Hand-over after the visit to the robotics group

The group and its partner laboratories study balance with small walking robots. They need the right leg of a research biped: three driven joints (hip sideways, hip fore and aft, knee), an unpowered ankle and a foot. They'd take about 40 a year. Cost matters moderately; this isn't a premium product.

**Strength and speed**
- At each driven joint, 1 N m lasting and 2.5 N m for short peaks; 40 rad/s (2,300° a second).
- One foot carries the whole robot, 1.3 kg (13 N), also with the knee bent square.
- The joints must yield when pushed by hand, and motor current must tell the joint torque.

**Movement**
- Lift the foot 100 mm from straight, with the knee bent no further than square.
- Hip: 45° inward, 60° outward, 90° back, 120° forward. Knee: 150° either way. Ankle: 45° each way.

**Size**
- Under 600 g.
- At most 600 mm tall when straight, and at most 85 mm outboard of the sideways axis.

**The trunk, which exists**
- Its mounting face has three M3 threads. Measured from the sideways axis, they lie 63.2 mm inboard at 39.5 and 66.5 mm up, and 14.5 mm inboard at 54.3 mm up.
- A 20 x 27 x 4 mm bearing sits on that axis, its rear face 98.5 mm ahead of the mounting face.
- The drivers give 24 V and 12 A peak per motor, and read 5 V two-channel encoders with an index. Leads end in MR30 and DF13 plugs.

**Use**
- Dry laboratory, smooth floor, tethered power.
- Students do the repairs with hand tools. Changing a thigh must need no soldering.

Our side is a small prototype shop. There is no money for moulds at this volume, and we can't lay up fibre.

The designer's answer:

## What standing on one foot asks

I start with two equal links and the hip above the ankle. With the knee square, the foot rises by 2L(1 − cos 45°) = 0.59L, so a 100 mm lift needs links of at least 171 mm. The knee then carries 13 N x 0.71L, which grows with the same length. At L = 200 mm the lift is 117 mm and the knee torque 1.84 N m. That leaves room below the 2.5 N m peak.

The foot stands 63 mm outboard of the sideways axis, which costs that joint 13 N x 63 mm = 0.82 N m.

## Nine to one, but still easy to push

A flat outrunner motor of 300 rpm/V weighs 53 g and is 14.2 mm deep. At 24 V it reaches 7,200 rpm, or 754 rad/s. I count on 0.023 N m/A after losses, so 12 A gives 0.28 N m. The joint therefore needs a ratio of at least 2.5/0.28 = 8.9 and at most 754/40 = 19. I take 9:1.

A strain-wave gear would be compact, but its friction hides the ground force from the motor current. Spur gears have backlash at every reversal. A single belt from a 10-tooth pulley needs 90 teeth at 3 mm pitch, 86 mm across, in a thigh that I want under 40 mm wide. Two toothed belts of 3:1 each need only 30-tooth pulleys, 28.25 mm over the teeth.

## One drive, folded or straight

Apart from one output pulley, all three joints use the same drive, so a laboratory stocks one set of spares. Motors in the trunk would lighten the swinging leg, but the knee's drive would have to cross both hip axes, and each hip movement would turn the knee.

In the thigh the two belts lie in line, with the motor 114 mm above the knee. In the hips that length would stick out, so the second belt is folded back and the motor lies only 42 mm from the output. The bodies of the hip shells are then 94.5 mm long.

The lower leg runs in its own plane outside the thigh, so the knee can bend either way. Its fork is the outermost point, 77 mm from the sideways axis.

## Keeping the belts in mesh

At the peak the second belt pulls 2.5 N m/14.3 mm = 175 N. Two rollers on its back increase the wrap on the small pulley from 164° to 198°. They also set the tension: the shop picks them from a graded set of 9 to 11 mm, which replaces a sliding adjuster. At 67 N a run, the return run stays taut up to 2 x 67 N x 14.3 mm = 1.9 N m, just above the one-foot case. Beyond that, a fixed shoe 1.3 mm above the pulley's tips holds the belt down. The belt's back passes the gap, but a belt that has climbed a tooth needs 1.9 mm.

The first belt has fixed centres of 44 mm and about 18 N a run, so belts must be sorted by length. Its return run goes slack above about 1.5 N m at the joint. I estimate under 0.1 mm of stretch at the peak, too little to climb a tooth.

The small pulleys are aluminium 7075, turned and milled, because their 10 grooves are fine and heavily loaded. The large ones are printed in resin, then milled or turned where they must run true.

## Shells that are both link and gearbox

Each module is a base and a cover in PA12, printed from powder. At 40 legs a year no mould pays for itself. Milled aluminium would weigh well over twice as much at the same 1.5 mm walls. Printing alone doesn't place bearings well enough, so seats, lugs and dowel holes are printed with stock and milled. Brass inserts take the shells' screws.

Some walls are thicker: 3 mm behind the stub that takes the sideways torque into the fore-and-aft module, and 4 mm in the thigh's sides beyond the cover's last screws, where the base carries the load alone.

The motor bells turn outside the shells, within reach of a hand that pushes the leg. Each therefore runs in a fixed PA12 cap, with 12 slots 3 mm wide for the air and two screws into the base. The thigh's motor swings past the hip's cover. With the thigh 28 mm outboard it would have only 1.3 mm to spare, too little for the cap's 2 mm of wall and air. The thigh therefore stands 31 mm out, and its cap passes with 2.3 mm to spare.

## The joint faces

Every output pulley runs in two 25 x 32 x 4 bearings, 12 mm apart. On one foot, the fore-and-aft hip sees 13 N x 58.5 mm, a couple of 63 N on its bearings. Two keys pressed into the pulley carry the torque without play, and two M3 screws hold the face shut. The keys' roots see an estimated 23 MPa at the peak, still to be tested.

The fore-and-aft module also has a 19.98 mm trunnion for the trunk's bearing, so the sideways axis is held at both ends.

## Lower leg and foot

The lower leg is a PA12 blade 10 mm thick. Alone it is soft sideways, about 1.3 N/mm. Without fibre, I bond a 0.5 mm aluminium skin into each face, which should give about 8 N/mm.

The foot is a bar 100 mm long with silicone sleeves for grip. It swings on a 5 mm steel pin, 60° each way to stops in the fork. A rubber band brings it back with about 1 N during the swing.

## Leads through the hips

The output pulleys are hollow. At both hips the leads lie on the axis and only twist, by up to 160° each way at the fore-and-aft hip and 75° at the sideways one. The knee's leads part at plugs inside the thigh.

An optical encoder with 5,000 lines sits on each motor shaft, giving 45,000 lines per joint turn. Its index repeats every 40° of joint movement, so the robot must be set to a known pose at start-up.

## Building and repairing it

Inserts and dowels go into the base first, then the motor with its pulley, the motor's cap, the centre pulleys, the first belt and the encoder. The output pulley and second belt follow, then the centre pulley's upper bearing, which the belt won't slide over. A pin through the hole under that pulley takes the push. The cover brings the rollers, whose pointed noses draw the belt in as it closes.

The thigh is joined to the hip while still open, so its plugs can be reached. To change it, a student takes off the lower leg, opens the thigh's cover, cuts the ties, unplugs the leads and undoes the two hip screws. The hip stays shut.

## Check against the brief

**Peak torque, 2.5 N m: to be tested.** It takes the full 12 A, 12 A x 0.023 N m/A x 9 = 2.5 N m, with nothing in reserve. The upper bearing of the centre pulley carries about 100 N at rest, but some 130 N at a hip's peak. A 4 x 8 x 2 bearing, like the one below it, has a static rating of 110 N. The upper one is therefore 4 x 9 x 2.5, rated about 180 N, 38% above that load. Repeated peaks must show whether 12 A gives the full torque and whether the races last. If the torque falls short, the ratio must rise, for which the speed leaves room.

**Speed: met unloaded**, at 754/9 = 84 rad/s; under load, to be tested.

**One foot, knee square: torque met**, at 1.84 N m. **1 N m lasting: to be tested**, with the caps on, since they hinder the motors' cooling. I expect no more than that before the motor overheats, so the square-kneed stance can't be held for long. How long the group needs it is still to be asked. The drivers must cut back to the lasting current before the windings get too hot; how soon has to be measured. That current won't hold the stance, so the robot must straighten its knee first.

**Yielding by hand, and torque from current: to be tested**, since belt friction decides both.

**Foot lift: met**, 117 mm. **Hip fore and aft: 90° back met, 120° forward to be tested** on the trunk. The leg itself allows 125° back and 195° forward. At about 117° forward, though, the cap of the thigh's motor passes the trunk's bearing 14.8 mm from the sideways axis. The bearing's own radius is 13.5 mm, which leaves 1.3 mm for its housing and air. The group must give the housing's outside diameter; if it doesn't fit, the thigh must move outboard, where the width limit leaves 8 mm. **Knee: met**, a full turn. **Ankle: met**, 60°. **Hip sideways: to be tested** on the trunk; I expect 60° inward and 90° outward. The cap of the fore-and-aft motor sweeps a radius of 33 mm about that axis.

**Mass: not yet shown.** I estimate about 560 g of the 600 g allowed, so the first leg must be weighed with its leads. **Height: met**, 530 mm of 600 mm. **Width: met**, 77 mm of 85 mm.

**Trunk, supply and plugs: met**, with the screw holes at the trunk's threads, the trunnion's shoulder 22 + 76.5 = 98.5 mm ahead of the mounting face, 24 V motors, 5 V encoders, and MR30 and DF13 plugs. **Thigh change without soldering: met. Repair with hand tools: to be tested**, since the keys are pressed into their pulleys and the larger bearing must come off before a second belt can be changed. **Cost: not costed**, though no piece that we make needs a mould; parts and machining for 40 legs must be priced before release.

Two more weaknesses remain. The thigh is the softest link sideways, an estimated 0.4 N/mm at the foot, and the motor encoders can't see that flex. That stays open: I must ask the group how much flex its balance studies can bear, and a stiffer thigh needs thicker walls. There are no brakes, so the leg folds when power is cut. The robot must therefore hang from a slack overhead line that stops its fall.

The current limit and the line must be there before the robot first stands.

design.py (build123d, millimetres) builds the pieces and their assembly, and ends with product, the parts list, where each made piece names the folder of its shop programs. Part 1 of 3:

FILE: design.py
import math
from functools import cache
from typing import NamedTuple

from build123d import *

# Right leg of a small research biped: three belt-driven joints and a passive ankle.
# A module is drawn about its output axis: z = 0 is the outside of its base, the motor hangs below, the output looks up.

# ---- Skeleton and pose
LINK = 200  # hip to knee, and knee to ankle
HIP_ANGLE = 47  # upper leg back from plumb
KNEE_ANGLE = 92  # knee bent from straight
SHIN_ANGLE = KNEE_ANGLE - HIP_ANGLE  # lower leg forward from plumb
AA_BACK = 44.5  # motor face of the AA module, behind the FE axis
UPPER_OUT = 31  # motor face of the upper leg, outboard of the AA axis; its motor's cap passes the FE cover by 2.3
LOWER_OUT = 63  # middle plane of the lower leg and the foot

# ---- Belt drive, the same in all three modules: AT3 belts, 10 to 30 teeth twice
PITCH = 3
SMALL_TEETH, LARGE_TEETH = 10, 30
SMALL_R, LARGE_R = (n * PITCH / (2 * math.pi) for n in (SMALL_TEETH, LARGE_TEETH))
BELT_LAND, BELT_BACK = 0.2, 0.6  # inside and outside the pitch line
BELT_TOOTH = [(0.55, 1.1), (0.83, 0.93), (1.25, 0)]  # half an AT3 tooth, 1.5 at its rounded tip and 50 degrees: along the belt, depth
FIRST_TEETH, FIRST_W, FIRST_Z, FIRST_SPAN = 50, 4, 4.4, 44
SECOND_TEETH, SECOND_W, SECOND_Z, SECOND_SPAN = 67, 6, 11.5, 69.75  # the rollers stretch the belt 0.15 %, 67 N a run
# The second belt stays taut to 1.9 N m, more than the robot asks on one foot; at rest the belts then put 100 N on the centre pulley's upper bearing, and some 130 at a hip's peak, where an MR84 bears only 110.
# Toward the peak its return run goes slack, and a shoe on the cover keeps it in mesh whichever rollers are fitted.
# The first belt stretches under 0.1 mm at the peak, too little to climb a tooth.
SHOE_GAP, SHOE_T, SHOE_ARC, SHOE_Z = 1.3, 2, 120, 12  # its gap over the small pulley's tips passes the belt's back of 0.8, but no tooth, which makes 1.9
FOLD = 35  # between the stages in the hips: the second one is swung through 145
GROOVE_R, GROOVE_CORNER, GROOVE_FLANK = 0.8, (4.15, 0.24), 25  # 10-tooth AT3 groove; its corners are rounded about this point for an end mill
LARGE_GROOVE = (1.3, 0.8, 1.1)  # 30-tooth AT3 groove: half width at the rim, at the root, depth
OUTPUT_GROOVE_0 = 8.5  # first groove of the output pulley, from the line of its screws
FIRST_PHASE, SECOND_PHASE = 5.2, 1.5
FLANGE_D = 30.4
ROLLER_D, ROLLER_SIZES, ROLLER_FLANGE_D, ROLLER_TOP = 10, (9, 9.5, 10, 10.5, 11), 11.4, 18.1
ROLLER_NOSE = [(3.6, 9.1), (6.6, 9.7)]  # diameter and height of the tip, and where the cone steepens; the straight belt lies 3.3 from the axis
ROLLER_ALONG, ROLLER_ACROSS = 5.8, 9.6  # from the centre pulley
ROLLER_ROOM = 0.5  # round their flanges, under the rounded edges of the upper leg's cover
SHAFT_D, SHAFT_L = 4, 33
MOTOR_HUB_Z, MOTOR_TEETH_Z, MOTOR_TEETH_TOP = 1.2, 4.2, 8.7
MOTOR_NOSE_D, MOTOR_NOSE_Z = 5.4, 0.1  # the pulley's nose stands at the motor's bearing and keeps the rotor in
PRESS = 0.02  # interference of the motor pulley and the bell on the shaft; both are pressed on with high-strength retaining compound
CENTRE_SEAT_D, CENTRE_FLATS, CENTRE_SEAT_Z, CENTRE_COLLAR_Z, CENTRE_COLLAR_D = 8, 6, 3.9, 8.7, 11  # the collar is also the second belt's flange
CENTRE_TEETH_Z, TEETH_TOP, CENTRE_SHOULDER_D, CENTRE_RELIEF_D, LARGE_BOTTOM = 10.8, 18.2, 5, 1.8, 3.4
JOURNAL_D = 4.005  # k5 in the MR84 and the 684
BOND = 0.06  # play of a bonded seat, which is milled to size

# ---- Bearings: bore, outside, width; and the heights at which they stand
OUTPUT_BEARING, OUTPUT_LOW, OUTPUT_HIGH = (25, 32, 4), 6.5, 18.5  # 6705
SMALL_BEARING, CENTRE_LOW, CENTRE_HIGH, TIP_Z = (4, 8, 2), 1.3, 18.7, 16.8  # MR84
CENTRE_BEARING = (4, 9, 2.5)  # 684, at the top of the centre pulley; it bears 180 N
ROLLER_BEARING, ROLLER_BEARING_Z, SHIM = (2.5, 7, 3.5), 13, 1  # 692X ZZ
SEAT_TIGHT = 0.04  # interference of rings, dowels and keys in and on plastic
END_FLOAT = 0.1  # of the small shafts, so that the cover doesn't clamp their bearings
ROLLER_POST_Z = ROLLER_BEARING_Z + ROLLER_BEARING[2] + SHIM

# ---- The output face that all three joints share
FACE_Z = 23
FACE_SCREWS = 15.5  # two M3 on washers, at 0.25 N m in the hips and 0.17 N m at the knee: under 15 MPa on the plastic
HUB_D = 25
# Two round-ended keys are pressed into the pulley, so the joint has no lash and doesn't rest on friction.
# Carrying the torque alone, their roots see 9 MPa at the rated torque and 23 at the peak, half of what the PA12 bears.
KEY_AT, KEY_W, KEY_L, KEY_H, KEY_DEEP = 6, 4.8, 16.8, 4, 4.5
KEY_EDGE, KEY_TIP = 1, 0.5  # radius at their root, for which the pocket's mouth is chamfered; chamfer at their tip
WAY_W, WAY_L, WAY_R = 6.2, 16.4, 1.2  # wire way of the pulleys; a motor plug passes it beside the other leads
LINK_WAY_L, WAY_FLARE = 13.6, 0.8  # shorter in the links, where the motor plugs go first
AA_WAY, AA_WAY_TOP, AA_WAY_EDGE_R = (17, 7), 18, 0.7  # wider toward the window, with a rounded mouth
HOLLOW = [(8.8, 6.5), (6.9, 12.4), (2.9, 14.1), (2.9, 17)]  # round hollow under the other pulleys, over the leads' eye: radius, height
BACKING_L = 3  # the AA pulley's screw holes are close for this length, so that its face backs the stub's inserts

# ---- Motor and encoder
MOTOR_D, MOTOR_H, BELL_SKIRT, BELL_RIM, BELL_HUB_D = 44.4, 14.2, 3.2, 10.4, 19
SPOKES, SPOKE_W, BELL_HOLES = 6, 3.2, 12
BELL_BOSS_D, BELL_BOSS_L = 8, 5  # the bell holds the shaft in a boss on its inside
SLOTS, MAGNETS, STATOR_D = 18, 24, 40
MOTOR_PCD, MOTOR_PAD, MOTOR_BASE_D, MOTOR_BASE_H, MOTOR_BORE_D = 18, 2, 24, 3.5, 10  # with the code wheel drawn off, the motor comes out with its pulley on
PILOT_D, PILOT_OUTSIDE, PILOT_H = MOTOR_BASE_D + 0.02, 27.5, 1.5  # a milled ring centres the motor under its tip bearing, and holds the first belt's pull within 5 N
MOTOR_SCREW_L = 5  # tightened to 0.25 N m, their flanges press the pad with 14 MPa
LEAD_AT, LEAD_SLOT_AT, LEAD_SLOT = 16, 16.8, (5.8, 12.4)  # where the phase leads leave the windings; the slot there passes their plug
WHEEL_D, WHEEL_Z, WHEEL_T, WHEEL_SEAT_D = 26, 13, 0.6, 6
MOUNT_GRIP_Z, MOUNT_TOP = 11.6, TIP_Z - END_FLOAT  # the wheel's mount grips the shaft below the first, and is only guided above it, so that it doesn't swell in the glass
MOUNT_GRIP_D, MOUNT_GUIDE_D = SHAFT_D - 0.08, SHAFT_D + 0.06  # it stays tight on a warm shaft
HEAD_FROM, HEAD_TO, HEAD_W, HEAD_Z, HEAD_EAR_TOP, HEAD_TOP = 8.5, 18.5, 11, 9, 12, 17.5
HEAD_SCREWS, HEAD_EAR_W, HEAD_LEAD_Z = (15, 10.1), 6.6, 10.2
CAP_AIR, CAP_T, CAP_GAP = 0.8, 1.2, 2  # the cap's air round the bell, its wall, and the gap under the shell through which the air leaves
CAP_D = MOTOR_D + 2 * (CAP_AIR + CAP_T)
CAP_SCREWS, CAP_SEAT, CAP_EAR = 28, -6, 2  # from the motor's axis, in line with the first belt
CAP_VENTS, CAP_VENT, CAP_VENT_AT = 12, (12, 3), 14.5  # slots too narrow for a finger

# ---- Shells
THICK, WALL = 20, 1.5
RING_TOP, RING_HOLE_D, RING_EDGE_R, RING_FOOT = 23.7, 26.5, 1, 1
PAD_TOP, PAD_R, PAD_CENTRE_R, PAD_SLOPE = 22.5, 3.2, 5.4, 1.4
PUSH_HOLE_D = 2.5  # to push a bearing out
LEAD_IN = 0.3
POCKET_R, DEEP_POCKET_R, POCKET_FLARE, LUG_R, LUG_PLAY, BOSS_D = 2.8, 2.5, 0.7, 4.1, 0.25, 6.4
LUG_Z, TOP_SEAT, BOTTOM_SEAT = 12.5, 15, 6.5  # where the halves meet at a screw; seats of the short and the long screws
SEAM_PLAY = 0.2  # the halves bear only on their milled lugs
DOWEL_D, DOWEL_L, DOWEL_Z, DOWEL_BOSS_Z, DOWEL_PLAY = 2.5, 14, 4, 9, 0.03  # two a module; they enter the cover before its rollers reach the belt
CLEAR_25, CLEAR_3, CLOSE_3 = 2.8, 3.4, 3.2
INSERT_25, INSERT_3 = (2.5, 3.5, 4), (3, 4, 4)
STUB_INSERT, PULLEY_INSERT = (3, 4, 6), (3, 4, 8)
INSERT_PAST, TIP_PAST = 0.2, 0.9  # room beyond an insert: full width, and for the screw's tip
INSERT_WALL = 1.8
SCREW_INSET, HEAD_POST_D = INSERT_25[1] / 2 + INSERT_WALL, INSERT_3[1] + 2 * INSERT_WALL
OUTPUT_WAY_D = OUTPUT_BEARING[1] - SEAT_TIGHT + 2 * LEAD_IN  # room for the output bearings on their way into the seats

HIP_EDGE_R, HIP_CORNER_R, HIP_HEEL_R, HIP_THROAT_R = 1.5, 3, 10, 20
HIP_SEAM = THICK - HIP_EDGE_R
HIP_MARGIN, HIP_ARM, HIP_HEEL, HIP_RING_D = 19, 19.6, 15, 37
HIP_ALONG = SECOND_SPAN * math.cos(math.radians(FOLD))
HIP_DROP = SECOND_SPAN * math.sin(math.radians(FOLD))  # also the FE axis below the AA axis
HIP_END, HIP_BACK, HIP_THROAT = 75.5, HIP_DROP + HIP_ARM, HIP_DROP - HIP_ARM
HIP_BACK_SCREW, HIP_SIDE_SCREW, HIP_SLANT_SCREW, HIP_HEEL_WAY = 30, 19, 39, -70
HIP_DOWEL_INSET, HIP_DOWEL_X = 5, 22  # one at the back and one at the slanting edge
TUNNEL_W, TUNNEL_TOP, TUNNEL_WAY = 15, 7.2, 104  # the knee's leads and their plugs pass the wall of the FE bearing's seat, and at which angle
RIB_W, RIB_FROM, RIB_TO = 3.5, 13, 52  # rib under a hip cover, along its slanting edge
WINDOW_D, WINDOW_DEEP = 23, 4
PLATE_AT, PLATE_WIDE, PLATE_NARROW, PLATE_FROM, PLATE_TO, EAR_T = 53, 33.5, 13, 11.2, 66.5, 4
EAR_BLEND_R, EAR_BLEND_TIP, EAR_SPOT_D = 3, 0.8, 7  # the ear blends into the throat on both sides of its screw
# The trunk screws' play lets the leg line up on the trunk's bearing before they are tightened; their heads stand 0.8 off the base's wall.
TRUNK_SCREWS = [(PLATE_AT - 13.5, -63.2), (PLATE_AT + 13.5, -63.2), (PLATE_AT + 1.3, -14.5)]
GUARD_FROM, GUARD_TO, GUARD_W, GUARD_T, GUARD_ROOT_R = -12, 28, 6, 2, 0.4
GUARD_HOLES, GUARD_HOLE_Y, GUARD_SLOT = (-8, 24), -HIP_BACK - 1.3, (4.5, 1.6)
STUB_D, STUB_FLATS = 24, 23.2  # the flats leave 1.85 of wall outside the inserts
STUB_FACE, STUB_L = AA_BACK - FACE_Z, 7
STUB_WALL = 3  # the wall that takes the AA torque from the stub past the screws' notches is thicker on the inside
TRUNNION_D, TRUNNION_BORE, TRUNNION_L = 19.98, 14.5, 5  # 20 g6, for a bearing 6704 (20 x 27 x 4) in the trunk
TRUNNION_SHOULDER_D, TRUNNION_SHOULDER_L = 21.6, 1  # meets its inner ring only

UPPER_W, UPPER_EDGE_R, NECK_L = 37, 5, 28.7
UPPER_SEAM, UPPER_END = THICK - UPPER_EDGE_R, LINK - NECK_L
NOSE_AT, NOSE_R, NOSE_RISE, NOSE_FROM, NOSE_SEAT = 15.4, 8, 6, 20, 10.5
UPPER_SCREW_XS, KNEE_SCREW_X = (89.5, 139), 25.5
KNEE_LUG_Z, KNEE_SCREW_SEAT = 11, 5.3  # deeper lugs keep the inserts at the knee under the cover's rounded edge
BELT_ROOM = 0.4  # between those lugs and the second belt's back
UPPER_DOWELS = [(28, 0), (151, 12)]
SIDE_T, SIDE_COVE_R = 4, 3  # past the last screws the cover carries nothing, so the base has thick sides from there into the neck
EDGE_RUN_OUT = 17  # the cover's rounded edges fade toward the knee
POST_X, POST_SEAT, POST_Z, POST_FOOT_D = 50.5, 2.7, 4.2, 9
NECK_D, NECK_WALL, NECK_STEP = 32, 2, 4.2
NECK_FACE = FACE_Z - THICK / 2 - UPPER_OUT
# Sections of the neck's elbow: inner and outer point (back from the hip axis, height), width, corner radius
NECK_ROWS = [((16.3, -10.8), (-12, -5), 32.2, 14.2), ((17, -8), (-3, 5.4), 32.6, 11.9), ((18.5, -5.5), (9, 14), 33.2, 10.7)]
MOUTH_D, NECK_SEAT, WASHER_T = 7.5, 12.7, 0.5
MARK_W, MARK_H, KNEE_MARK_X = 2.6, 1.2, 22.5

# ---- Lower leg and foot
BLADE_T, BLADE_EDGE_R, SHIN_W = 10, 1.3, 15
HEAD_SLOPE, HEAD_SLOPE_AT, HEAD_BLEND_R, HEAD_STRAIGHT = 20, 12, 17, 10
SKIN_T, SKIN_FROM, SKIN_TO, SKIN_INSET, SKIN_R, SKIN_PLAY = 0.5, 15.5, 158, 1.6, 1, 0.2  # skins bonded flush into both faces of the blade raise its side stiffness from 1.3 to 8 N/mm
FORK_FROM, FORK_R, FORK_FLARE, FORK_W, FORK_GAP, FORK_ROOF = 162, 20, 30, 28, 17.6, 183
TAPER_TO = FORK_FROM - 2
SHIN_FACE = UPPER_OUT + FACE_Z - LOWER_OUT
KNEE_SEAT, KNEE_BORE_D = 5.7, 6.5
PIN_D, PIN_HOLE_TIGHT, PIN_HOLE_FREE = 5, 4.95, 5.1
ANCHOR_AT = 175
ANKLE_SWING = 60  # each way from square to the lower leg; the sleeves stay 1 mm clear of the anchor screw
STOP_R, STOP_HALF_ANGLE, STOP_W = 4.8, 20, 21.6  # a tooth on each side of the foot's lug ends the swing in a recess of the cheek
BAND_T, BAND_W, HORN_AT, HORN_D, HORN_HEAD_D = 1, 1.2, 6.2, 2.5, 3.5
FOOT_L, FOOT_D, FOOT_END_R, FOOT_DROP = 100, 11, 3.2, 7
FOOT_LUG_D, FOOT_LUG_W, FOOT_THRUST_D, FOOT_PLAY = 15, 15.6, 10, 0.3
SLEEVE_D, SLEEVE_GRIP, SLEEVE_EDGE_R = 15, 0.5, 0.6  # silicone tube 12 x 8, drawn and cut as it sits stretched on the foot, where its edges curl in
LONG_SLEEVE, LONG_SLEEVE_AT, SHORT_SLEEVE, SHORT_SLEEVE_AT = 25, 21.5, 7, 12

# ---- Wires and plugs
PHASE_D, SIGNAL_D, BEND, BUNDLE_R = 1.2, 2.2, 3.2, 8  # 0.5 mm2, and five twisted cores of 0.14 mm2; a lead's bends in diameters, a bundle's in mm
ROW, SIGNAL_OFF = [(-1.25, 1.8), (0, 1.4), (1.25, 1.8)], 1.15  # a module's leads in a bundle: the phases in a row, the encoder cable beside them; two such sets nest to 5.6 across
SET_MIDDLE = 0.8  # the knee's set, alone in the FE pulley, is centred by this shift
EYE_D, EYE_T, EYE_Z, EYE_POST_ARC, EYE_SLOT, EYE_SKEW = 5.6, 2.4, 11, 100, 2, 30  # a fixed eye keeps it on the FE axis; the leads are pushed in through a skew slot
LEADS_WAY, FIN_Y, FIN_Z, FIN_T, KNEE_SET_Y = 116, 25.3, 6.3, 2, HIP_DROP - 2.7  # from there it runs through the tunnel, past the fin that it is tied to, and into the stub
OWN_TIE_X, OWN_SET_Y = -10, HIP_DROP + 2  # the FE module's own leads are tied beside it
MOTOR_PLUG, ENCODER_PLUG = (11.9, 5.2, 8.5), (8, 3.2, 4)  # MR30 and DF13: width, height, depth
MOTOR_PINS, ENCODER_PINS = (3, 3.5, 2), (5, 1.25, 0.5)  # number, pitch, diameter
MOTOR_SOCKET_L, ENCODER_SOCKET_L, PLUG_PLAY = 4.5, 3.5, 0.05
MATE_X, MATE_Y = 147, -2
TIE_W, TIE_T, TIE_HEAD, TIE_PLAY = 2.5, 1, (5, 4.7, 3.6), 0.3
LEAD_TIE, FLANGE_TIE, PLUG_TIE = (6.3, 5.7), (10.8, 5.4), (WALL + ENCODER_PLUG[0], MOTOR_PLUG[0] + ENCODER_PLUG[1])  # inside the loop: away from what it is tied to, and across
THIGH_TIE_X, THIGH_LEADS_Z, SADDLE_L, SADDLE_T = 166, 6.6, 6.4, 2.7
LOOP_Z, UNDER_X, UNDER_Z, UNDER_TIE_Y = -7, -HIP_MARGIN - 2.4, 15, -28  # the harness leaves the window, and comes round under the AA shell
FLANGE_Y, FLANGE_Z = GUARD_HOLE_Y - (GUARD_SLOT[1] + FLANGE_TIE[1]) / 2, GUARD_T + 2.6  # and lies on the flange
OUTLET_W, OUTLET_AT, OUTLET_Z, OWN_Z, OWN_FLANGE_Z = 11, 42.5, 12.6, 16, 9.6  # the AA module's own leads are laid in a notch at the seam, and join the harness
MOTOR_PLUGS = [(x, -HIP_BACK - 3.2, 14) for x in (4, 30, 17)]  # backs of the plugs: AA, FE, knee
ENCODER_PLUGS = [(x, -HIP_BACK - 8.6, 17) for x in (4, 17, 26)]

UP = (Align.CENTER, Align.CENTER, Align.MIN)
OUTPUT = [(0, 0)]


def polar(r, angle, about=(0, 0)):
    return about[0] + r * math.cos(math.radians(angle)), about[1] + r * math.sin(math.radians(angle))


def spots(frame, points):
    """Points of a frame, as seen in the plan of its module."""
    return [tuple((frame * Pos(*p)).position)[:2] for p in points]


class Core(NamedTuple):
    """Where the drive lies in a shell."""

    centre: tuple
    first_way: float  # from the motor to the centre pulley
    second_way: float  # from the centre pulley to the output

    @property
    def motor(self):
        return polar(-FIRST_SPAN, self.first_way, self.centre)

    @property
    def first(self):
        return Pos(*self.motor) * Rot(0, 0, self.first_way)

    @property
    def second(self):
        return Pos(*self.centre) * Rot(0, 0, self.second_way)

    @property
    def rollers(self):
        return spots(self.second, [(ROLLER_ALONG, side * ROLLER_ACROSS) for side in (1, -1)])

    @property
    def motor_screws(self):
        return [polar(MOTOR_PCD / 2, self.first_way + 45 + 90 * k, self.motor) for k in range(4)]

    @property
    def head_screws(self):
        return spots(self.first, [(-HEAD_SCREWS[0], side * HEAD_SCREWS[1]) for side in (1, -1)])

    @property
    def cap_screws(self):
        return spots(self.first, [(side * CAP_SCREWS, 0) for side in (1, -1)])


class Screw(NamedTuple):
    """A shell screw: its place, the way that its pocket opens, the seat of its head, and the height at which the halves meet round it."""

    x: float
    y: float
    way: float
    seat: float
    corner: bool = False
    face: float = LUG_Z


def hip_core(hand):
    return Core((HIP_ALONG, hand * HIP_DROP), 0, 180 + hand * FOLD)


SLANT_BLEND = math.tan(math.radians(45 / 2))  # how far a blend into the slanting edge runs, in radii
HEEL_CENTRE = (HIP_HEEL - HIP_HEEL_R * SLANT_BLEND, HIP_HEEL_R - HIP_MARGIN)
THROAT_CENTRE = (HIP_HEEL + HIP_MARGIN + HIP_THROAT + HIP_THROAT_R * SLANT_BLEND, HIP_THROAT - HIP_THROAT_R)


def hip_screws(hand):
    """Shell screws put in from the cover, and from the base."""
    near, far, back = SCREW_INSET - HIP_MARGIN, HIP_END - SCREW_INSET, HIP_BACK - SCREW_INSET
    slant = HIP_SLANT_SCREW - HIP_HEEL - HIP_MARGIN + SCREW_INSET * math.sqrt(2)
    top = [(far, back, 45, True), (far, HIP_THROAT + SCREW_INSET, -45, True), (HIP_BACK_SCREW, back, 90, False),
           (near, back, 135, True), (near, HIP_SIDE_SCREW, 180, False), (HIP_SLANT_SCREW, slant, -45, False)]
    bottom = [(near, near, -135, True), (*polar(HIP_HEEL_R - SCREW_INSET, HIP_HEEL_WAY, HEEL_CENTRE), HIP_HEEL_WAY, False)]
    return [[Screw(x, hand * y, hand * way, seat, corner) for x, y, way, corner in row] for row, seat in ((top, TOP_SEAT), (bottom, BOTTOM_SEAT))]


def hip_dowels(hand):
    slant = HIP_DOWEL_X - HIP_HEEL - HIP_MARGIN + HIP_DOWEL_INSET * math.sqrt(2)
    return [(HIP_DOWEL_X, hand * y) for y in (slant, HIP_BACK - HIP_DOWEL_INSET)]


AA_HAND, FE_HAND = -1, 1
UPPER_CORE = Core((SECOND_SPAN, 0), 180, 180)
UPPER_SCREW_Y = UPPER_W / 2 - SCREW_INSET
NOSE_SCREW = Screw(SCREW_INSET - NOSE_AT - NOSE_R, 0, 180, NOSE_SEAT)
UPPER_SCREWS = ([Screw(x, side * UPPER_SCREW_Y, side * 90, TOP_SEAT) for x in UPPER_SCREW_XS for side in (1, -1)],
                [*(Screw(KNEE_SCREW_X, side * UPPER_SCREW_Y, side * 90, KNEE_SCREW_SEAT, face=KNEE_LUG_Z) for side in (1, -1)), NOSE_SCREW])
FACE_HOLES = [(0, side * FACE_SCREWS / 2) for side in (1, -1)]
STUB = Plane((-STUB_FACE, HIP_DROP, THICK / 2), x_dir=(0, 1, 0), z_dir=(1, 0, 0))  # the FE base's face on the AA pulley
TRUNNION = Plane((HIP_END, HIP_DROP, THICK / 2), x_dir=(0, 1, 0), z_dir=(1, 0, 0))
NECK = Plane((LINK, 0, NECK_FACE))  # the upper leg's face on the FE pulley
# Middles of the cable ties; x points away from what each is tied to, z to its head
RUN_X = polar(HIP_MARGIN, LEADS_WAY)[0]
OVER_SADDLE = LEAD_TIE[0] / 2 - SADDLE_T
THIGH_TIE = Plane((THIGH_TIE_X, 0, THIGH_LEADS_Z - SIGNAL_D / 2 + OVER_SADDLE), x_dir=(0, 0, 1), z_dir=(0, 1, 0))
OWN_TIE = Plane((OWN_TIE_X, OWN_SET_Y, THICK / 2 - ROW[0][1] - PHASE_D / 2 + OVER_SADDLE), x_dir=(0, 0, 1), z_dir=(0, 1, 0))
FIN_TIE = Plane((RUN_X - SIGNAL_OFF - SIGNAL_D / 2 - FIN_T + LEAD_TIE[0] / 2, FIN_Y, FIN_Z))
UNDER_TIE = Plane((WALL - HIP_MARGIN - LEAD_TIE[0] / 2, UNDER_TIE_Y, UNDER_Z + (FLANGE_Z - UNDER_Z) * UNDER_TIE_Y / FLANGE_Y), x_dir=(-1, 0, 0), z_dir=(0, 0, 1))
GUARD_TIE = Plane((GUARD_HOLES[0], FLANGE_Y, FLANGE_TIE[0] / 2), x_dir=(0, 0, 1), z_dir=(0, -1, 0))
# Mouths of the knee's own plugs, side by side under one tie: the motor's lies flat, the encoder's on edge; z points back along their leads
MATE_TOP = WALL + TIE_T + TIE_PLAY + PLUG_TIE[0]
MATE_TIE = Plane((MATE_X, MATE_Y + ENCODER_PLUG[1] / 2, MATE_TOP - PLUG_TIE[0] / 2), x_dir=(0, 0, 1), z_dir=(0, -1, 0))
MOTOR_MATE = Plane((MATE_X, MATE_Y, MATE_TOP - MOTOR_PLUG[1] / 2), x_dir=(0, 1, 0), z_dir=(-1, 0, 0))
ENCODER_MATE = Plane((MATE_X, MATE_Y + PLUG_TIE[1] / 2, MATE_TOP - ENCODER_PLUG[0] / 2), x_dir=(0, 0, 1), z_dir=(-1, 0, 0))


def plan(screws):
    return [s[:2] for s in screws]


# ---- Features that several pieces share; each works on the part being built
def peg(places, d, z0, z1, mode=Mode.ADD, on=Plane.XY):
    with Locations(*[on.location * Pos(x, y, min(z0, z1)) for x, y in places]):
        Cylinder(d / 2, abs(z1 - z0), align=UP, mode=mode)


def bore(places, d, z0, z1, on=Plane.XY):
    peg(places, d, z0, z1, Mode.SUBTRACT, on)


def turned(profile):
    """The solid of revolution of (diameter, z) points."""
    with BuildPart() as part:
        with BuildSketch(Plane.XZ):
            Polygon(*[(d / 2, z) for d, z in profile], align=None)
        revolve(axis=Axis.Z)
    return part.part


def bearing_seat(places, bearing, mouth, floor):
    """A seat with a lead-in, a shoulder for the outer ring and a relief over the inner one."""
    inside, d = bearing[0], bearing[1] - SEAT_TIGHT
    way, relief_d = math.copysign(LEAD_IN, floor - mouth), d - (d - inside) * 0.35
    tool = turned([(0, mouth), (d + 2 * LEAD_IN, mouth), (d, mouth + way), (d, floor), (relief_d, floor), (relief_d, floor + way), (0, floor + way)])
    with Locations(*places):
        add(tool, mode=Mode.SUBTRACT)


def dowel_bosses(places, outside, mouth, root, d, floor):
    peg(places, outside, mouth, root)
    with Locations(*places):
        add(turned([(0, mouth), (d + 2 * LEAD_IN, mouth), (d, mouth + math.copysign(LEAD_IN, floor - mouth)), (d, floor), (0, floor)]), mode=Mode.SUBTRACT)


def insert_holes(places, insert, mouth, way, on=Plane.XY, past=TIP_PAST):
    d, hole, length = insert
    bore(places, hole, mouth, mouth + way * (length + INSERT_PAST), on)
    bore(places, d + 0.2, mouth, mouth + way * (length + past), on)


def oblong(length, width, r, z0, z1, mode=Mode.ADD, on=Plane.XY):
    with BuildPart() as bar:
        with BuildSketch(on.offset(z0)):
            RectangleRounded(length, width, r)
        extrude(amount=z1 - z0)
    add(bar.part, mode=mode)


def key_plan(more=0):
    with BuildSketch() as sketch:
        with GridLocations(2 * KEY_AT, 0, 2, 1):
            SlotOverall(KEY_L + 2 * more, KEY_W + 2 * more, rotation=90)
    return sketch.sketch


def keys(on):
    """The two keys that enter an output pulley."""
    with BuildPart() as key:
        for more, height in ((2 * KEY_EDGE + 0.1, 1), (SEAT_TIGHT, -KEY_H)):  # its root lies in the link
            with BuildSketch():
                SlotOverall(KEY_L + more, KEY_W + more, rotation=90)
            extrude(amount=height)
        fillet(key.faces().filter_by(Plane.XY).sort_by(Axis.Z)[1].inner_wires()[0].edges(), KEY_EDGE)
        chamfer(key.edges().group_by(Axis.Z)[0], KEY_TIP)
    with Locations(*[on.location * Pos(side * KEY_AT, 0) for side in (1, -1)]):
        add(key.part)


def saddle(tie, loop=LEAD_TIE, bar=SADDLE_T):
    """A block from the floor up to what is tied down, with a channel for the tie."""
    x, y, z = tie.origin
    under = z - loop[0] / 2
    with Locations((x, y, WALL)):
        Box(SADDLE_L, loop[1], under + bar - WALL, align=UP)
    with Locations((x, y, under - TIE_T - TIE_PLAY)):
        Box(TIE_W + 2 * TIE_PLAY, loop[1], TIE_T + TIE_PLAY, align=UP, mode=Mode.SUBTRACT)


def notches(screws, r):
    """The plan of the screws' pockets or lugs, open toward the outside."""
    reach = 14
    with BuildSketch() as sketch:
        for s in screws:
            with Locations(Pos(s.x, s.y) * Rot(0, 0, s.way - 45 * s.corner)):
                with Locations((reach / 2 - r, (reach / 2 - r) * s.corner)):
                    RectangleRounded(reach, reach, r) if s.corner else SlotOverall(reach, 2 * r)
    return sketch.sketch


def pockets(screws, face, r=POCKET_R):
    """Pockets for the screws' heads, with a broken rim."""
    for s in screws:
        way, shape = math.copysign(1, face - s.seat), notches([s], r)
        extrude(Pos(0, 0, s.seat) * shape, amount=abs(face - s.seat), dir=(0, 0, way), mode=Mode.SUBTRACT)
        loft([Pos(0, 0, face - way * POCKET_FLARE) * shape, Pos(0, 0, face) * notches([s], r + POCKET_FLARE)], ruled=True, mode=Mode.SUBTRACT)


def base_screw_holes(top, bottom):
    for s in top + bottom:
        extrude(Pos(0, 0, s.face) * notches([s], LUG_R + LUG_PLAY), amount=THICK, mode=Mode.SUBTRACT)
    insert_holes(plan(top), INSERT_25, LUG_Z, -1)
    pockets(bottom, 0, DEEP_POCKET_R)
    bore(plan(bottom), CLEAR_25, 0, LUG_Z)


def cover_screw_holes(top, bottom):
    pockets(top, THICK)
    bore(plan(top), CLEAR_25, LUG_Z, TOP_SEAT)
    for s in bottom:
        insert_holes(plan([s]), INSERT_25, s.face, 1)


def base_drive_seats(core, dowels):
    """What carries the motor, the encoder head, the lower bearings and the dowels."""
    peg([core.motor], MOTOR_PCD + 8, WALL, MOTOR_PAD)
    with Locations(core.motor):
        add(turned([(PILOT_D, WALL / 2), (PILOT_D, LEAD_IN - PILOT_H), (PILOT_D + 2 * LEAD_IN, -PILOT_H), (PILOT_OUTSIDE, -PILOT_H), (PILOT_OUTSIDE, WALL / 2)]))
    peg(core.head_screws, HEAD_POST_D, WALL, HEAD_Z)
    peg([core.centre], SMALL_BEARING[1] + 4, WALL, CENTRE_LOW + SMALL_BEARING[2])
    dowel_bosses(dowels, 3 * DOWEL_D, DOWEL_BOSS_Z, WALL, DOWEL_D - SEAT_TIGHT, DOWEL_Z)
    bore([core.motor], MOTOR_BORE_D, 0, MOTOR_PAD)
    bore(core.motor_screws, CLOSE_3, 0, MOTOR_PAD)
    insert_holes(core.head_screws, INSERT_3, HEAD_Z, -1, past=2)
    oblong(*LEAD_SLOT, 0.8, 0, MOTOR_PAD, Mode.SUBTRACT, Plane(core.first * Pos(-LEAD_SLOT_AT, 0)))
    bearing_seat([core.centre], SMALL_BEARING, CENTRE_LOW + SMALL_BEARING[2], CENTRE_LOW)
    bore([core.centre], PUSH_HOLE_D, 0, CENTRE_LOW)
    bearing_seat(OUTPUT, OUTPUT_BEARING, OUTPUT_LOW + OUTPUT_BEARING[2], OUTPUT_LOW)
    peg(core.cap_screws, BOSS_D, CAP_SEAT, WALL / 2)  # posts for the motor's cap
    insert_holes(core.cap_screws, INSERT_25, CAP_SEAT, 1)


def shoe(core):
    """The curved wall behind the second belt on its small pulley, with a lead-in."""
    r = SMALL_OD / 2 + SHOE_GAP
    with BuildPart() as wall:
        with BuildSketch(Plane.XZ) as section:
            with Locations((r, SHOE_Z)):
                Rectangle(SHOE_T, THICK - WALL - SHOE_Z, align=Align.MIN)
            chamfer(section.vertices().sort_by_distance((r, SHOE_Z))[0], SHOE_T / 2)
        revolve(axis=Axis.Z, revolution_arc=SHOE_ARC)
    add(core.second * Rot(0, 0, 180 - SHOE_ARC / 2) * wall.part)


def cover_drive_seats(core, dowels):
    """What carries the upper bearings and the rollers, guards the second belt, and takes the dowels."""
    ceiling = THICK - WALL
    peg([core.motor], SMALL_BEARING[1] + 4, TIP_Z, ceiling)
    peg(core.rollers, BOSS_D, ROLLER_POST_Z, ceiling)
    shoe(core)
    dowel_bosses(dowels, BOSS_D, DOWEL_BOSS_Z + LUG_PLAY, ceiling, DOWEL_D + DOWEL_PLAY, ceiling)
    bearing_seat([core.motor], SMALL_BEARING, TIP_Z, TIP_Z + SMALL_BEARING[2])
    bearing_seat([core.centre], CENTRE_BEARING, ceiling, CENTRE_TOP + END_FLOAT)
    bearing_seat(OUTPUT, OUTPUT_BEARING, OUTPUT_HIGH, OUTPUT_HIGH + OUTPUT_BEARING[2])
    insert_holes(core.rollers, INSERT_25, ROLLER_POST_Z, 1, past=1)
    bore([core.motor, core.centre], PUSH_HOLE_D, ceiling, PAD_TOP)
    bore(OUTPUT, RING_HOLE_D, ceiling, RING_TOP)


def hull(circles):
    """The outline that a band takes round circles (x, y, r), given anticlockwise."""
    with BuildSketch() as sketch:
        make_face(loop_wire(circles, 0).edges())
    return sketch.sketch


def pad(core):
    """The raised three-cornered pad over the centre bearing and the rollers."""
    corners = [(0, 0, PAD_CENTRE_R), (ROLLER_ALONG, -ROLLER_ACROSS, PAD_R), (ROLLER_ALONG, ROLLER_ACROSS, PAD_R)]
    loft([core.second * Pos(0, 0, z) * hull([(x, y, r + more) for x, y, r in corners]) for z, more in ((THICK - 1, PAD_SLOPE), (THICK, PAD_SLOPE), (PAD_TOP, 0))], ruled=True)


def ring_foot(d, within):
    """The bevel at the foot of an output ring, as far as the shell's plan reaches."""
    with BuildPart() as foot:
        add(turned([(0, THICK - 1), (d + 2 * RING_FOOT + 2, THICK - 1), (d - 1, THICK + RING_FOOT + 0.5), (0, THICK + RING_FOOT + 0.5)]))
        extrude(within, amount=RING_TOP, dir=(0, 0, 1), mode=Mode.INTERSECT)
    add(foot.part)


def index_mark(at):
    with BuildSketch(Plane(at)) as mark:
        RegularPolygon(MARK_W / math.sqrt(3), 3, rotation=180)
    extrude(mark.sketch, amount=MARK_H, both=True)


# ---- Belt paths. A wheel is (x, y, pitch radius), negative where the belt's back runs on it; the loop runs anticlockwise
def runs(wheels):
    """The heading of the run that leaves each wheel."""
    out = []
    for (x0, y0, r0), (x1, y1, r1) in zip(wheels, wheels[1:] + wheels[:1]):
        out.append(math.degrees(math.atan2(y1 - y0, x1 - x0) - math.asin((r1 - r0) / math.hypot(x1 - x0, y1 - y0))))
    return out


def wraps(wheels):
    """For each wheel: the heading at which the belt arrives, and the angle that it turns through."""
    ways = runs(wheels)
    return [(a, (b - a) % 360 if w[2] > 0 else -((a - b) % 360)) for w, a, b in zip(wheels, ways[-1:] + ways[:-1], ways)]


def on_wheel(wheel, heading, out=0.0):
    return polar(wheel[2] + out, heading - 90, wheel[:2])


def loop_wire(wheels, out):
    arcs = [Edge.make_three_point_arc(*(on_wheel(w, a + turn * f, out) for f in (0, 0.5, 1))) for w, (a, turn) in zip(wheels, wraps(wheels))]
    return Wire([e for a, b in zip(arcs, arcs[1:] + arcs[:1]) for e in (a, Edge.make_line(a @ 1, b @ 0))])


def belt_point(wheels, s, out):
    """The point s along the pitch line from the far side of the first wheel."""
    turns = wraps(wheels)
    s += math.radians(turns[0][1]) * wheels[0][2] / 2
    while True:
        for wheel, after, (a, turn) in zip(wheels, wheels[1:] + wheels[:1], turns):
            arc = math.radians(turn) * wheel[2]
            if s <= arc:
                return on_wheel(wheel, a + turn * s / arc, out)
            start = on_wheel(wheel, a + turn)
            run = math.dist(start, on_wheel(after, a + turn))
            if s <= arc + run:
                return polar(s - arc, a + turn, on_wheel(wheel, a + turn, out))
            s -= arc + run


def belt(wheels, teeth, width, first_tooth):
    pitch = loop_wire(wheels, 0).length / teeth
    tooth = [(-u, d) for u, d in BELT_TOOTH[::-1]] + BELT_TOOTH
    with BuildPart() as part:
        with BuildSketch():
            make_face(loop_wire(wheels, BELT_BACK).edges())
            Polygon(*[belt_point(wheels, first_tooth + k * pitch + u, -BELT_LAND - d) for k in range(teeth) for u, d in tooth], align=None, mode=Mode.SUBTRACT)
        extrude(amount=width / 2, both=True)
    return part.part


ROLLER_PITCH_R = ROLLER_D / 2 + BELT_BACK
FIRST_WHEELS = [(0, 0, SMALL_R), (FIRST_SPAN, 0, LARGE_R)]
SECOND_WHEELS = [(0, 0, SMALL_R), (ROLLER_ALONG, -ROLLER_ACROSS, -ROLLER_PITCH_R), (SECOND_SPAN, 0, LARGE_R), (ROLLER_ALONG, ROLLER_ACROSS, -ROLLER_PITCH_R)]
STAGE = LARGE_TEETH / SMALL_TEETH


def make_first_belt():  # AT3, 150 x 4
    return belt(FIRST_WHEELS, FIRST_TEETH, FIRST_W, math.radians(FIRST_PHASE) * LARGE_R)


def make_second_belt():  # AT3, 201 x 6
    return belt(SECOND_WHEELS, SECOND_TEETH, SECOND_W, PITCH / 2 + math.radians(SECOND_PHASE) * LARGE_R)


# ---- Hip shells
@cache
def hip_outline(hand, inset=0):
    corners = [(-HIP_MARGIN, -HIP_MARGIN, HIP_CORNER_R), (HIP_HEEL, -HIP_MARGIN, HIP_HEEL_R), (HIP_HEEL + HIP_MARGIN + HIP_THROAT, HIP_THROAT, HIP_THROAT_R),
               (HIP_END, HIP_THROAT, HIP_CORNER_R), (HIP_END, HIP_BACK, HIP_CORNER_R), (-HIP_MARGIN, HIP_BACK, HIP_CORNER_R)]
    with BuildSketch() as sketch:
        Polygon(*[(x, hand * y) for x, y, _ in corners][::hand], align=None)
        for x, y, r in corners:
            fillet(sketch.vertices().sort_by_distance((x, hand * y))[0], r)
        if inset:
            offset(amount=-inset)
    return sketch.sketch


def hip_tray(hand, carries_stub=False):
    top, bottom = hip_screws(hand)
    with BuildPart() as tray:
        extrude(hip_outline(hand), amount=HIP_SEAM - SEAM_PLAY)
        fillet(tray.edges().group_by(Axis.Z)[0], HIP_EDGE_R)
        with BuildSketch(Plane.XY.offset(WALL)):
            add(hip_outline(hand, WALL))
            add(notches(bottom, LUG_R), mode=Mode.SUBTRACT)
            add(notches(top, SCREW_INSET), mode=Mode.SUBTRACT)
            if carries_stub:
                with Locations((-HIP_MARGIN, 0)):
                    Rectangle(STUB_WALL, HIP_BACK, align=Align.MIN, mode=Mode.SUBTRACT)
        extrude(amount=THICK, mode=Mode.SUBTRACT)
        peg(OUTPUT, OUTPUT_BEARING[1] + 4, WALL, OUTPUT_LOW + OUTPUT_BEARING[2])
        inner = HIP_MARGIN - WALL  # a block ties the seat to the corner and the heel
        oblong(inner + RIB_FROM, inner, 1, WALL, OUTPUT_LOW + OUTPUT_BEARING[2], on=Plane(Pos((RIB_FROM - inner) / 2, -hand * inner / 2)))
        bore(OUTPUT, OUTPUT_BEARING[1] - 3, WALL, OUTPUT_LOW)
        bore(OUTPUT, OUTPUT_WAY_D, OUTPUT_LOW + OUTPUT_BEARING[2], THICK)
        base_drive_seats(hip_core(hand), hip_dowels(hand))
        base_screw_holes(top, bottom)
    return tray.part


def hip_lid(hand):
    top, bottom = hip_screws(hand)
    with BuildPart() as lid:
        extrude(Pos(0, 0, LUG_Z) * hip_outline(hand), amount=THICK - LUG_Z)
        fillet(lid.edges().group_by(Axis.Z)[-1], HIP_EDGE_R)
        with BuildSketch(Plane.XY.offset(LUG_Z)):  # all but the screws' lugs
            add(hip_outline(hand, -1))
            add(notches(top + bottom, LUG_R), mode=Mode.SUBTRACT)
        extrude(amount=HIP_SEAM - LUG_Z, mode=Mode.SUBTRACT)
        with BuildSketch(Plane.XY.offset(LUG_Z)):  # rib
            add(hip_outline(hand, WALL + LUG_PLAY))
            add(hip_outline(hand, WALL + LUG_PLAY + RIB_W), mode=Mode.SUBTRACT)
            with Locations(((RIB_FROM + RIB_TO) / 2, 0)):
                Rectangle(RIB_TO - RIB_FROM, 2 * HIP_DROP, mode=Mode.INTERSECT)
        extrude(amount=HIP_SEAM - LUG_Z)
        bore(OUTPUT, OUTPUT_WAY_D, LUG_Z, OUTPUT_HIGH)
        peg(OUTPUT, HIP_RING_D, HIP_SEAM, RING_TOP)
        fillet(lid.edges().group_by(Axis.Z)[-1], RING_EDGE_R)
        ring_foot(HIP_RING_D, hip_outline(hand, 0.3))
    return lid.part


def make_hip_aa_base():
    with BuildPart() as base:
        add(hip_tray(AA_HAND))
        peg(OUTPUT, OUTPUT_BEARING[1], WALL, WINDOW_DEEP)
        bore(OUTPUT, WINDOW_D, 0, WINDOW_DEEP)
        with BuildSketch() as guard:  # narrow flange beside the motor, to which the leads are tied
            with Locations(((GUARD_FROM + GUARD_TO) / 2, -HIP_BACK - GUARD_W / 2 + 1)):
                Rectangle(GUARD_TO - GUARD_FROM, GUARD_W + 2)
            fillet(guard.vertices().group_by(Axis.Y)[0], 1.5)
            with Locations(*[(x, GUARD_HOLE_Y) for x in GUARD_HOLES]):
                SlotOverall(*GUARD_SLOT, mode=Mode.SUBTRACT)
        extrude(amount=GUARD_T)
        fillet(base.edges().filter_by(Axis.X).sort_by_distance(((GUARD_FROM + GUARD_TO) / 2, -HIP_BACK, GUARD_T))[0], GUARD_ROOT_R)
        with BuildSketch(Plane.YZ.offset(-HIP_MARGIN)):  # in the underside: the outlet of its own leads, and two slots for a tie
            with Locations((-OUTLET_AT, HIP_SEAM)):
                RectangleRounded(OUTLET_W, 2 * (HIP_SEAM - OUTLET_Z), 1.5)
            with Locations((UNDER_TIE_Y, UNDER_TIE.origin.Z)):
                with GridLocations(0, LEAD_TIE[1] + TIE_T + TIE_PLAY, 1, 2):
                    Rectangle(TIE_W + 2 * TIE_PLAY, TIE_T + TIE_PLAY)
        extrude(amount=WALL, mode=Mode.SUBTRACT)
    return base.part


def ear_blend(plate):
    """The cove between the plate's ear and the throat of the base."""
    wall = HIP_THROAT_R - LUG_PLAY
    with BuildPart() as ring:
        with BuildSketch(Plane.XZ):
            with Locations((wall, HIP_SEAM)):
                Rectangle(EAR_BLEND_R + EAR_BLEND_TIP, EAR_BLEND_R, align=Align.MAX)
            with Locations((wall - EAR_BLEND_R - EAR_BLEND_TIP, HIP_SEAM - EAR_BLEND_R)):
                Circle(EAR_BLEND_R, mode=Mode.SUBTRACT)
        revolve(axis=Axis.Z)
    with BuildPart() as cove:
        add(Pos(THROAT_CENTRE[0], AA_HAND * THROAT_CENTRE[1]) * ring.part)
        extrude(plate, amount=EAR_BLEND_R, dir=(0, 0, -1), mode=Mode.INTERSECT)
        bore(TRUNK_SCREWS, EAR_SPOT_D, 0, HIP_SEAM)
    add(cove.part)


def make_hip_aa_cover():
    with BuildPart() as cover:
        add(hip_lid(AA_HAND))
        cover_screw_holes(*hip_screws(AA_HAND))
        with BuildSketch(Plane.XY.offset(HIP_SEAM)) as plate:  # the face that is screwed to the trunk
            half = [(PLATE_NARROW / 2, -PLATE_FROM), (PLATE_WIDE / 2, 8 - PLATE_TO), (PLATE_WIDE / 2, -PLATE_TO)]
            Polygon(*[(PLATE_AT - x, y) for x, y in half], *[(PLATE_AT + x, y) for x, y in half[::-1]], align=None)
            fillet(plate.vertices().group_by(Axis.Y)[-1], 6)
            fillet(plate.vertices().filter_by(lambda v: v.Y < -PLATE_TO / 2), 3.5)
        extrude(amount=EAR_T)
        ear_blend(plate.sketch)
        bore(TRUNK_SCREWS, CLEAR_3, HIP_SEAM, PAD_TOP)
        cover_drive_seats(hip_core(AA_HAND), hip_dowels(AA_HAND))
    return cover.part


def lead_eye():
    """A round-lipped eye on a curved post, which stands away from the tunnel."""
    r = (EYE_D + EYE_T) / 2
    with BuildPart() as eye:
        with BuildSketch(Plane.XZ):
            with Locations((r, WALL)):
                Rectangle(EYE_T - LEAD_IN, EYE_Z - WALL, align=(Align.CENTER, Align.MIN))
        revolve(axis=Axis.Z, revolution_arc=EYE_POST_ARC)
        with Locations((0, 0, EYE_Z)):
            Torus(r, EYE_T / 2, rotation=(0, 0, -90))
        with Locations(Rot(0, 0, EYE_POST_ARC / 2 + 100) * Pos(r, 0, EYE_Z) * Rot(EYE_SKEW, 0, 0)):
            Box(2 * EYE_T, EYE_SLOT, 2 * EYE_T, mode=Mode.SUBTRACT)
    add(Rot(0, 0, LEADS_WAY + 180 - EYE_POST_ARC / 2) * eye.part)

def make_hip_fe_base():
    with BuildPart() as base:
        add(hip_tray(FE_HAND, carries_stub=True))
        with Locations(Rot(0, 0, TUNNEL_WAY) * Pos(HIP_MARGIN - 4, 0, WALL)):  # wire tunnel
            Box(7, TUNNEL_W, TUNNEL_TOP - WALL, align=UP, mode=Mode.SUBTRACT)
        lead_eye()
        saddle(OWN_TIE)
        fin_x, fin_top = FIN_TIE.origin.X + (FIN_T - LEAD_TIE[0]) / 2, FIN_Z + LEAD_TIE[1] / 2
        with Locations((fin_x, FIN_Y, WALL)):  # fin for the tie on the knee's leads
            Box(FIN_T, SADDLE_L, fin_top - WALL, align=UP)
        with Locations((fin_x, FIN_Y, fin_top - LEAD_TIE[1] - TIE_T - TIE_PLAY)):
            Box(FIN_T, TIE_W + 2 * TIE_PLAY, TIE_T + TIE_PLAY, align=UP, mode=Mode.SUBTRACT)
        with BuildSketch(STUB):  # stub on the AA output
            Circle(STUB_D / 2)
            Rectangle(STUB_D, STUB_FLATS, mode=Mode.INTERSECT)
        extrude(amount=STUB_L)
        keys(STUB)
        oblong(LINK_WAY_L, WAY_W, WAY_R, -KEY_H, STUB_L, Mode.SUBTRACT, STUB)
        inside = base.faces().filter_by(Plane.YZ).filter_by(lambda f: abs(f.center().X + STUB_FACE - STUB_L) < 0.01).sort_by(SortBy.AREA)[-1]
        fillet(inside.inner_wires()[0].edges(), WAY_FLARE)
        insert_holes(FACE_HOLES, STUB_INSERT, 0, 1, STUB, past=STUB_L - STUB_INSERT[2])
        peg(OUTPUT, TRUNNION_SHOULDER_D, -WALL, TRUNNION_SHOULDER_L, on=TRUNNION)
        peg(OUTPUT, TRUNNION_D, TRUNNION_SHOULDER_L, TRUNNION_L, on=TRUNNION)
        chamfer(base.faces().sort_by(Axis.X)[-1].edges(), LEAD_IN)
        bore(OUTPUT, TRUNNION_BORE, TRUNNION_SHOULDER_L, TRUNNION_L, TRUNNION)
        with Locations((HIP_END + LUG_PLAY - WALL, HIP_DROP, HIP_SEAM - SEAM_PLAY)):  # above the seam the shoulder stands clear of the cover's edge
            Box(2 * WALL, TRUNNION_SHOULDER_D, TRUNNION_SHOULDER_D, align=UP, mode=Mode.SUBTRACT)
    return base.part


def make_hip_fe_cover():
    with BuildPart() as cover:
        add(hip_lid(FE_HAND))
        pad(hip_core(FE_HAND))
        peg(OUTPUT, STUB_D + 2 * LUG_PLAY, 0, STUB_L + LUG_PLAY, Mode.SUBTRACT, STUB)
        cover_drive_seats(hip_core(FE_HAND), hip_dowels(FE_HAND))
        cover_screw_holes(*hip_screws(FE_HAND))
    return cover.part


# ---- Upper leg
KNEE_CIRCLES = [(0, 0, UPPER_W / 2), (-NOSE_AT, 0, NOSE_R)]


@cache
def upper_outline():
    with BuildSketch() as sketch:
        add(hull(KNEE_CIRCLES))
        Rectangle(UPPER_END, UPPER_W, align=(Align.MIN, Align.CENTER))
    return sketch.sketch


def neck_section(inset, inner, outer, width, r):
    a, b = (Vector(LINK - back, 0, z) for back, z in (inner, outer))
    with BuildSketch(Plane((a + b) / 2, x_dir=b - a, z_dir=(b - a).cross(Vector(0, 1, 0)))) as section:
        RectangleRounded((b - a).length - 2 * inset, width - 2 * inset, r - inset)
    return section.sketch


def neck(inset=0):
    """An elbow from the round hub, then a taper to the section of the shell."""
    z = NECK_FACE + NECK_STEP + 1.5 * inset
    rows = [((NECK_D / 2, z), (-NECK_D / 2, z), NECK_D, NECK_D / 2 - 0.2), *NECK_ROWS[bool(inset):], ((NECK_L, 0), (NECK_L, THICK), UPPER_W, UPPER_EDGE_R)]
    sections = [neck_section(1.6 * inset, *rows[0]), *(neck_section(inset, *row) for row in rows[1:])]  # the wall leans most at the hub
    with BuildPart() as part:
        loft(sections[:-1])
        loft(sections[-2:], ruled=True)
    return part.part


def upper_room(screws):
    """The room inside the upper leg, less the bosses of its screws."""
    with BuildPart() as room:
        with BuildSketch(Plane.YZ.offset(NOSE_FROM / 2)):
            with Locations((0, THICK / 2)):
                RectangleRounded(UPPER_W - 2 * WALL, THICK - 2 * WALL, UPPER_EDGE_R - WALL)
        extrude(amount=UPPER_END - NOSE_FROM / 2)
        extrude(screws, amount=THICK, mode=Mode.SUBTRACT)
        bore(OUTPUT, OUTPUT_BEARING[1] + 4, 0, OUTPUT_LOW + OUTPUT_BEARING[2])
        peg(OUTPUT, OUTPUT_WAY_D, OUTPUT_LOW + OUTPUT_BEARING[2], OUTPUT_HIGH)
    return room.part


def thick_sides():
    """The plan of the upper leg's thick side walls."""
    with BuildSketch() as sketch:
        with Locations((UPPER_SCREW_XS[-1], 0)):
            for width, mode in ((UPPER_W, Mode.ADD), (UPPER_W - 2 * SIDE_T, Mode.SUBTRACT)):
                Rectangle(LINK - UPPER_SCREW_XS[-1], width, align=(Align.MIN, Align.CENTER), mode=mode)
    return sketch.sketch


def clear_second_belt():
    extrude(UPPER_CORE.second * Pos(0, 0, SECOND_Z - 0.5) * Face(loop_wire(SECOND_WHEELS, BELT_BACK + BELT_ROOM)), amount=SECOND_W + 1, dir=(0, 0, 1), mode=Mode.SUBTRACT)


def make_upper_leg_base():
    top, bottom = UPPER_SCREWS
    tip = -NOSE_AT - NOSE_R
    with BuildPart() as base:
        extrude(upper_outline(), amount=UPPER_SEAM - SEAM_PLAY)
        with BuildSketch(Plane.XZ):  # the inner face runs up toward the nose
            with BuildLine():
                arc = TangentArc((NOSE_FROM, 0), (tip - 1, NOSE_RISE), tangent=(-1, 0))
                Polyline(arc @ 1, (tip - 1, 0), arc @ 0)
            make_face()
        extrude(amount=UPPER_W, both=True, mode=Mode.SUBTRACT)
        walls = [e for f in base.faces() if abs(f.normal_at().Z) < 0.01 and f.center().X < UPPER_END - 1 for e in f.edges()]
        fillet([e for e in walls if e.bounding_box().max.Z < NOSE_RISE + 1], UPPER_EDGE_R)
        peg([UPPER_CORE.motor], CAP_D, WALL / 3, WALL + 0.5)  # brim over the motor, which is wider than the leg
        add(upper_room(notches(top, SCREW_INSET) + notches(bottom, LUG_R) + thick_sides()), mode=Mode.SUBTRACT)
        with BuildSketch(Plane.YZ.offset(UPPER_SCREW_XS[-1])):  # coves at their foot turn the ties' tips upward
            with Locations((0, WALL)):
                Rectangle(UPPER_W - 2 * SIDE_T, SIDE_COVE_R, align=(Align.CENTER, Align.MIN))
                RectangleRounded(UPPER_W - 2 * SIDE_T, THICK, SIDE_COVE_R, align=(Align.CENTER, Align.MIN), mode=Mode.SUBTRACT)
        extrude(amount=UPPER_END - UPPER_SCREW_XS[-1], dir=(1, 0, 0))
        bore(UPPER_DOWELS[-1:], 3 * DOWEL_D, DOWEL_BOSS_Z, THICK)  # room for the cover's boss
        peg([(POST_X, 0)], POST_FOOT_D, WALL, POST_Z)
        bore([UPPER_CORE.centre], FLANGE_D + 1, LARGE_BOTTOM - 0.5, POST_Z)  # room under the large centre pulley
        saddle(THIGH_TIE)
        saddle(MATE_TIE, PLUG_TIE, WALL)
        with Locations((MATE_X, MATE_Y, MATE_TOP - ENCODER_PLUG[0])):  # a step brings the flat plug up to the tie
            Box(SADDLE_L, MOTOR_PLUG[0], ENCODER_PLUG[0] - MOTOR_PLUG[1], align=UP)
        add(neck())
        with BuildPart(mode=Mode.SUBTRACT):  # the neck is hollow between the screws' tubes
            add(neck(NECK_WALL))
            with BuildSketch(NECK):
                for at in FACE_HOLES:
                    SlotCenterPoint((0, 2 * at[1]), at, MOUTH_D + 2)
            extrude(amount=3 * THICK, mode=Mode.SUBTRACT)
            extrude(thick_sides(), amount=THICK, both=True, mode=Mode.SUBTRACT)
        peg(OUTPUT, HUB_D, 0, NECK_STEP, on=NECK)
        keys(NECK)
        oblong(LINK_WAY_L, WAY_W, WAY_R, -KEY_H, NECK_SEAT - WALL, Mode.SUBTRACT, NECK)
        bore(FACE_HOLES, CLEAR_3, 0, NECK_SEAT, NECK)
        bore(FACE_HOLES, MOUTH_D, NECK_SEAT, 3 * THICK, NECK)
        mouths = [e for e in base.edges(Select.LAST) if e.geom_type == GeomType.BSPLINE]
        fillet(mouths, 0.7)
        for way in (-90, 0, 90):
            index_mark(NECK.location * Rot(0, 0, way) * Pos(NECK_D / 2 - 0.4, 0, NECK_STEP + 1.8) * Rot(0, 90, 0) * Rot(0, 0, 180))
        base_drive_seats(UPPER_CORE, UPPER_DOWELS)
        base_screw_holes(top, bottom)
        clear_second_belt()
        head = 2 * DEEP_POCKET_R
        add(Pos(POST_X, 0) * turned([(0, 0), (head + 2, 0), (head, 1), (head, POST_SEAT), (CLEAR_25, POST_SEAT), (CLEAR_25, POST_Z), (0, POST_Z)]), mode=Mode.SUBTRACT)
    return base.part


def lid_section(x, r):
    with BuildSketch(Plane.YZ.offset(x)) as section:
        with Locations((0, THICK / 2)):
            RectangleRounded(UPPER_W, THICK, r)
    return section.sketch


def clear_rollers():
    """A recess for each roller's flange, round its post."""
    room, top = ROLLER_FLANGE_D + 2 * ROLLER_ROOM, ROLLER_TOP + ROLLER_ROOM
    with Locations(*UPPER_CORE.rollers):
        add(turned([(BOSS_D, SECOND_Z), (room, SECOND_Z), (room, top - 0.7), (room - 1.4, top), (BOSS_D, top)]), mode=Mode.SUBTRACT)


def make_upper_leg_cover():
    top, bottom = UPPER_SCREWS
    lugs = notches(top + bottom, LUG_R)
    with BuildPart() as cover:
        extrude(Pos(0, 0, UPPER_SEAM) * hull(KNEE_CIRCLES), amount=RING_TOP - UPPER_SEAM, dir=(0, 0, 1))
        fillet(cover.edges().group_by(Axis.Z)[-1], RING_EDGE_R)
        with BuildPart():
            loft([lid_section(0, RING_EDGE_R / 2), lid_section(EDGE_RUN_OUT, UPPER_EDGE_R)], ruled=True)
            extrude(lid_section(EDGE_RUN_OUT, UPPER_EDGE_R), amount=UPPER_END - LUG_PLAY - EDGE_RUN_OUT)
            split(bisect_by=Plane.XY.offset(UPPER_SEAM))
        for s in top + bottom:
            with BuildSketch(Plane.XY.offset(s.face)):
                add(notches([s], LUG_R))
                add(upper_outline(), mode=Mode.INTERSECT)
            extrude(amount=UPPER_SEAM - s.face)
        with BuildSketch(mode=Mode.PRIVATE) as flat:
            Rectangle(UPPER_W, UPPER_W - 2 * UPPER_EDGE_R + 2, align=(Align.MIN, Align.CENTER))
        ring_foot(UPPER_W, flat.sketch)
        pad(UPPER_CORE)
        index_mark(Pos(KNEE_MARK_X, 0, THICK))
        add(upper_room(lugs), mode=Mode.SUBTRACT)
        clear_second_belt()
        clear_rollers()
        peg([(POST_X, 0)], 2 * SCREW_INSET, POST_Z, THICK - WALL)  # post between the runs of the second belt
        insert_holes([(POST_X, 0)], INSERT_25, POST_Z, 1, past=1.5)
        cover_drive_seats(UPPER_CORE, UPPER_DOWELS)
        cover_screw_holes(top, bottom)
        bore(plan([NOSE_SCREW]), CLEAR_25, LUG_Z, RING_TOP)
    return cover.part


# ---- Lower leg and foot: x runs from the knee to the ankle, z outboard from the middle plane
SHIN = Plane((0, 0, SHIN_FACE))


def rim(part, high):
    """The edges round the upright walls of a part, at the heights that pass the test."""
    walls = [e for f in part.faces() if abs(f.normal_at().Z) < 0.01 for e in f.edges()]
    return [e for e in walls if abs(e.tangent_at(0.5).Z) < 0.9 and high(e.bounding_box().max.Z)]


def skin_corners(more=0):
    """The circles that round a skin's four corners, anticlockwise."""
    taper = (HUB_D - SHIN_W) / 2 / (TAPER_TO - HEAD_STRAIGHT)
    ends = [(x, HUB_D / 2 - (x - HEAD_STRAIGHT) * taper - SKIN_INSET - SKIN_R) for x in (SKIN_FROM + SKIN_R, SKIN_TO - SKIN_R)]
    return [(x, side * y, SKIN_R + more) for side in (-1, 1) for x, y in ends[::-side]]


def make_shin_skin():
    with BuildPart() as skin:
        extrude(hull(skin_corners()), amount=SKIN_T, dir=(0, 0, 1))
    return skin.part


SKIN_BEDS = [BLADE_T / 2 - SKIN_T, -BLADE_T / 2]


def sector(r, half_angle, way):
    """What lies outside r, to an angle each side of a way."""
    with BuildSketch() as sketch:
        Polygon((0, 0), *(polar(FOOT_LUG_D, way + k * half_angle) for k in (-1, 0, 1)), align=None)
        Circle(r, mode=Mode.SUBTRACT)
    return sketch.sketch
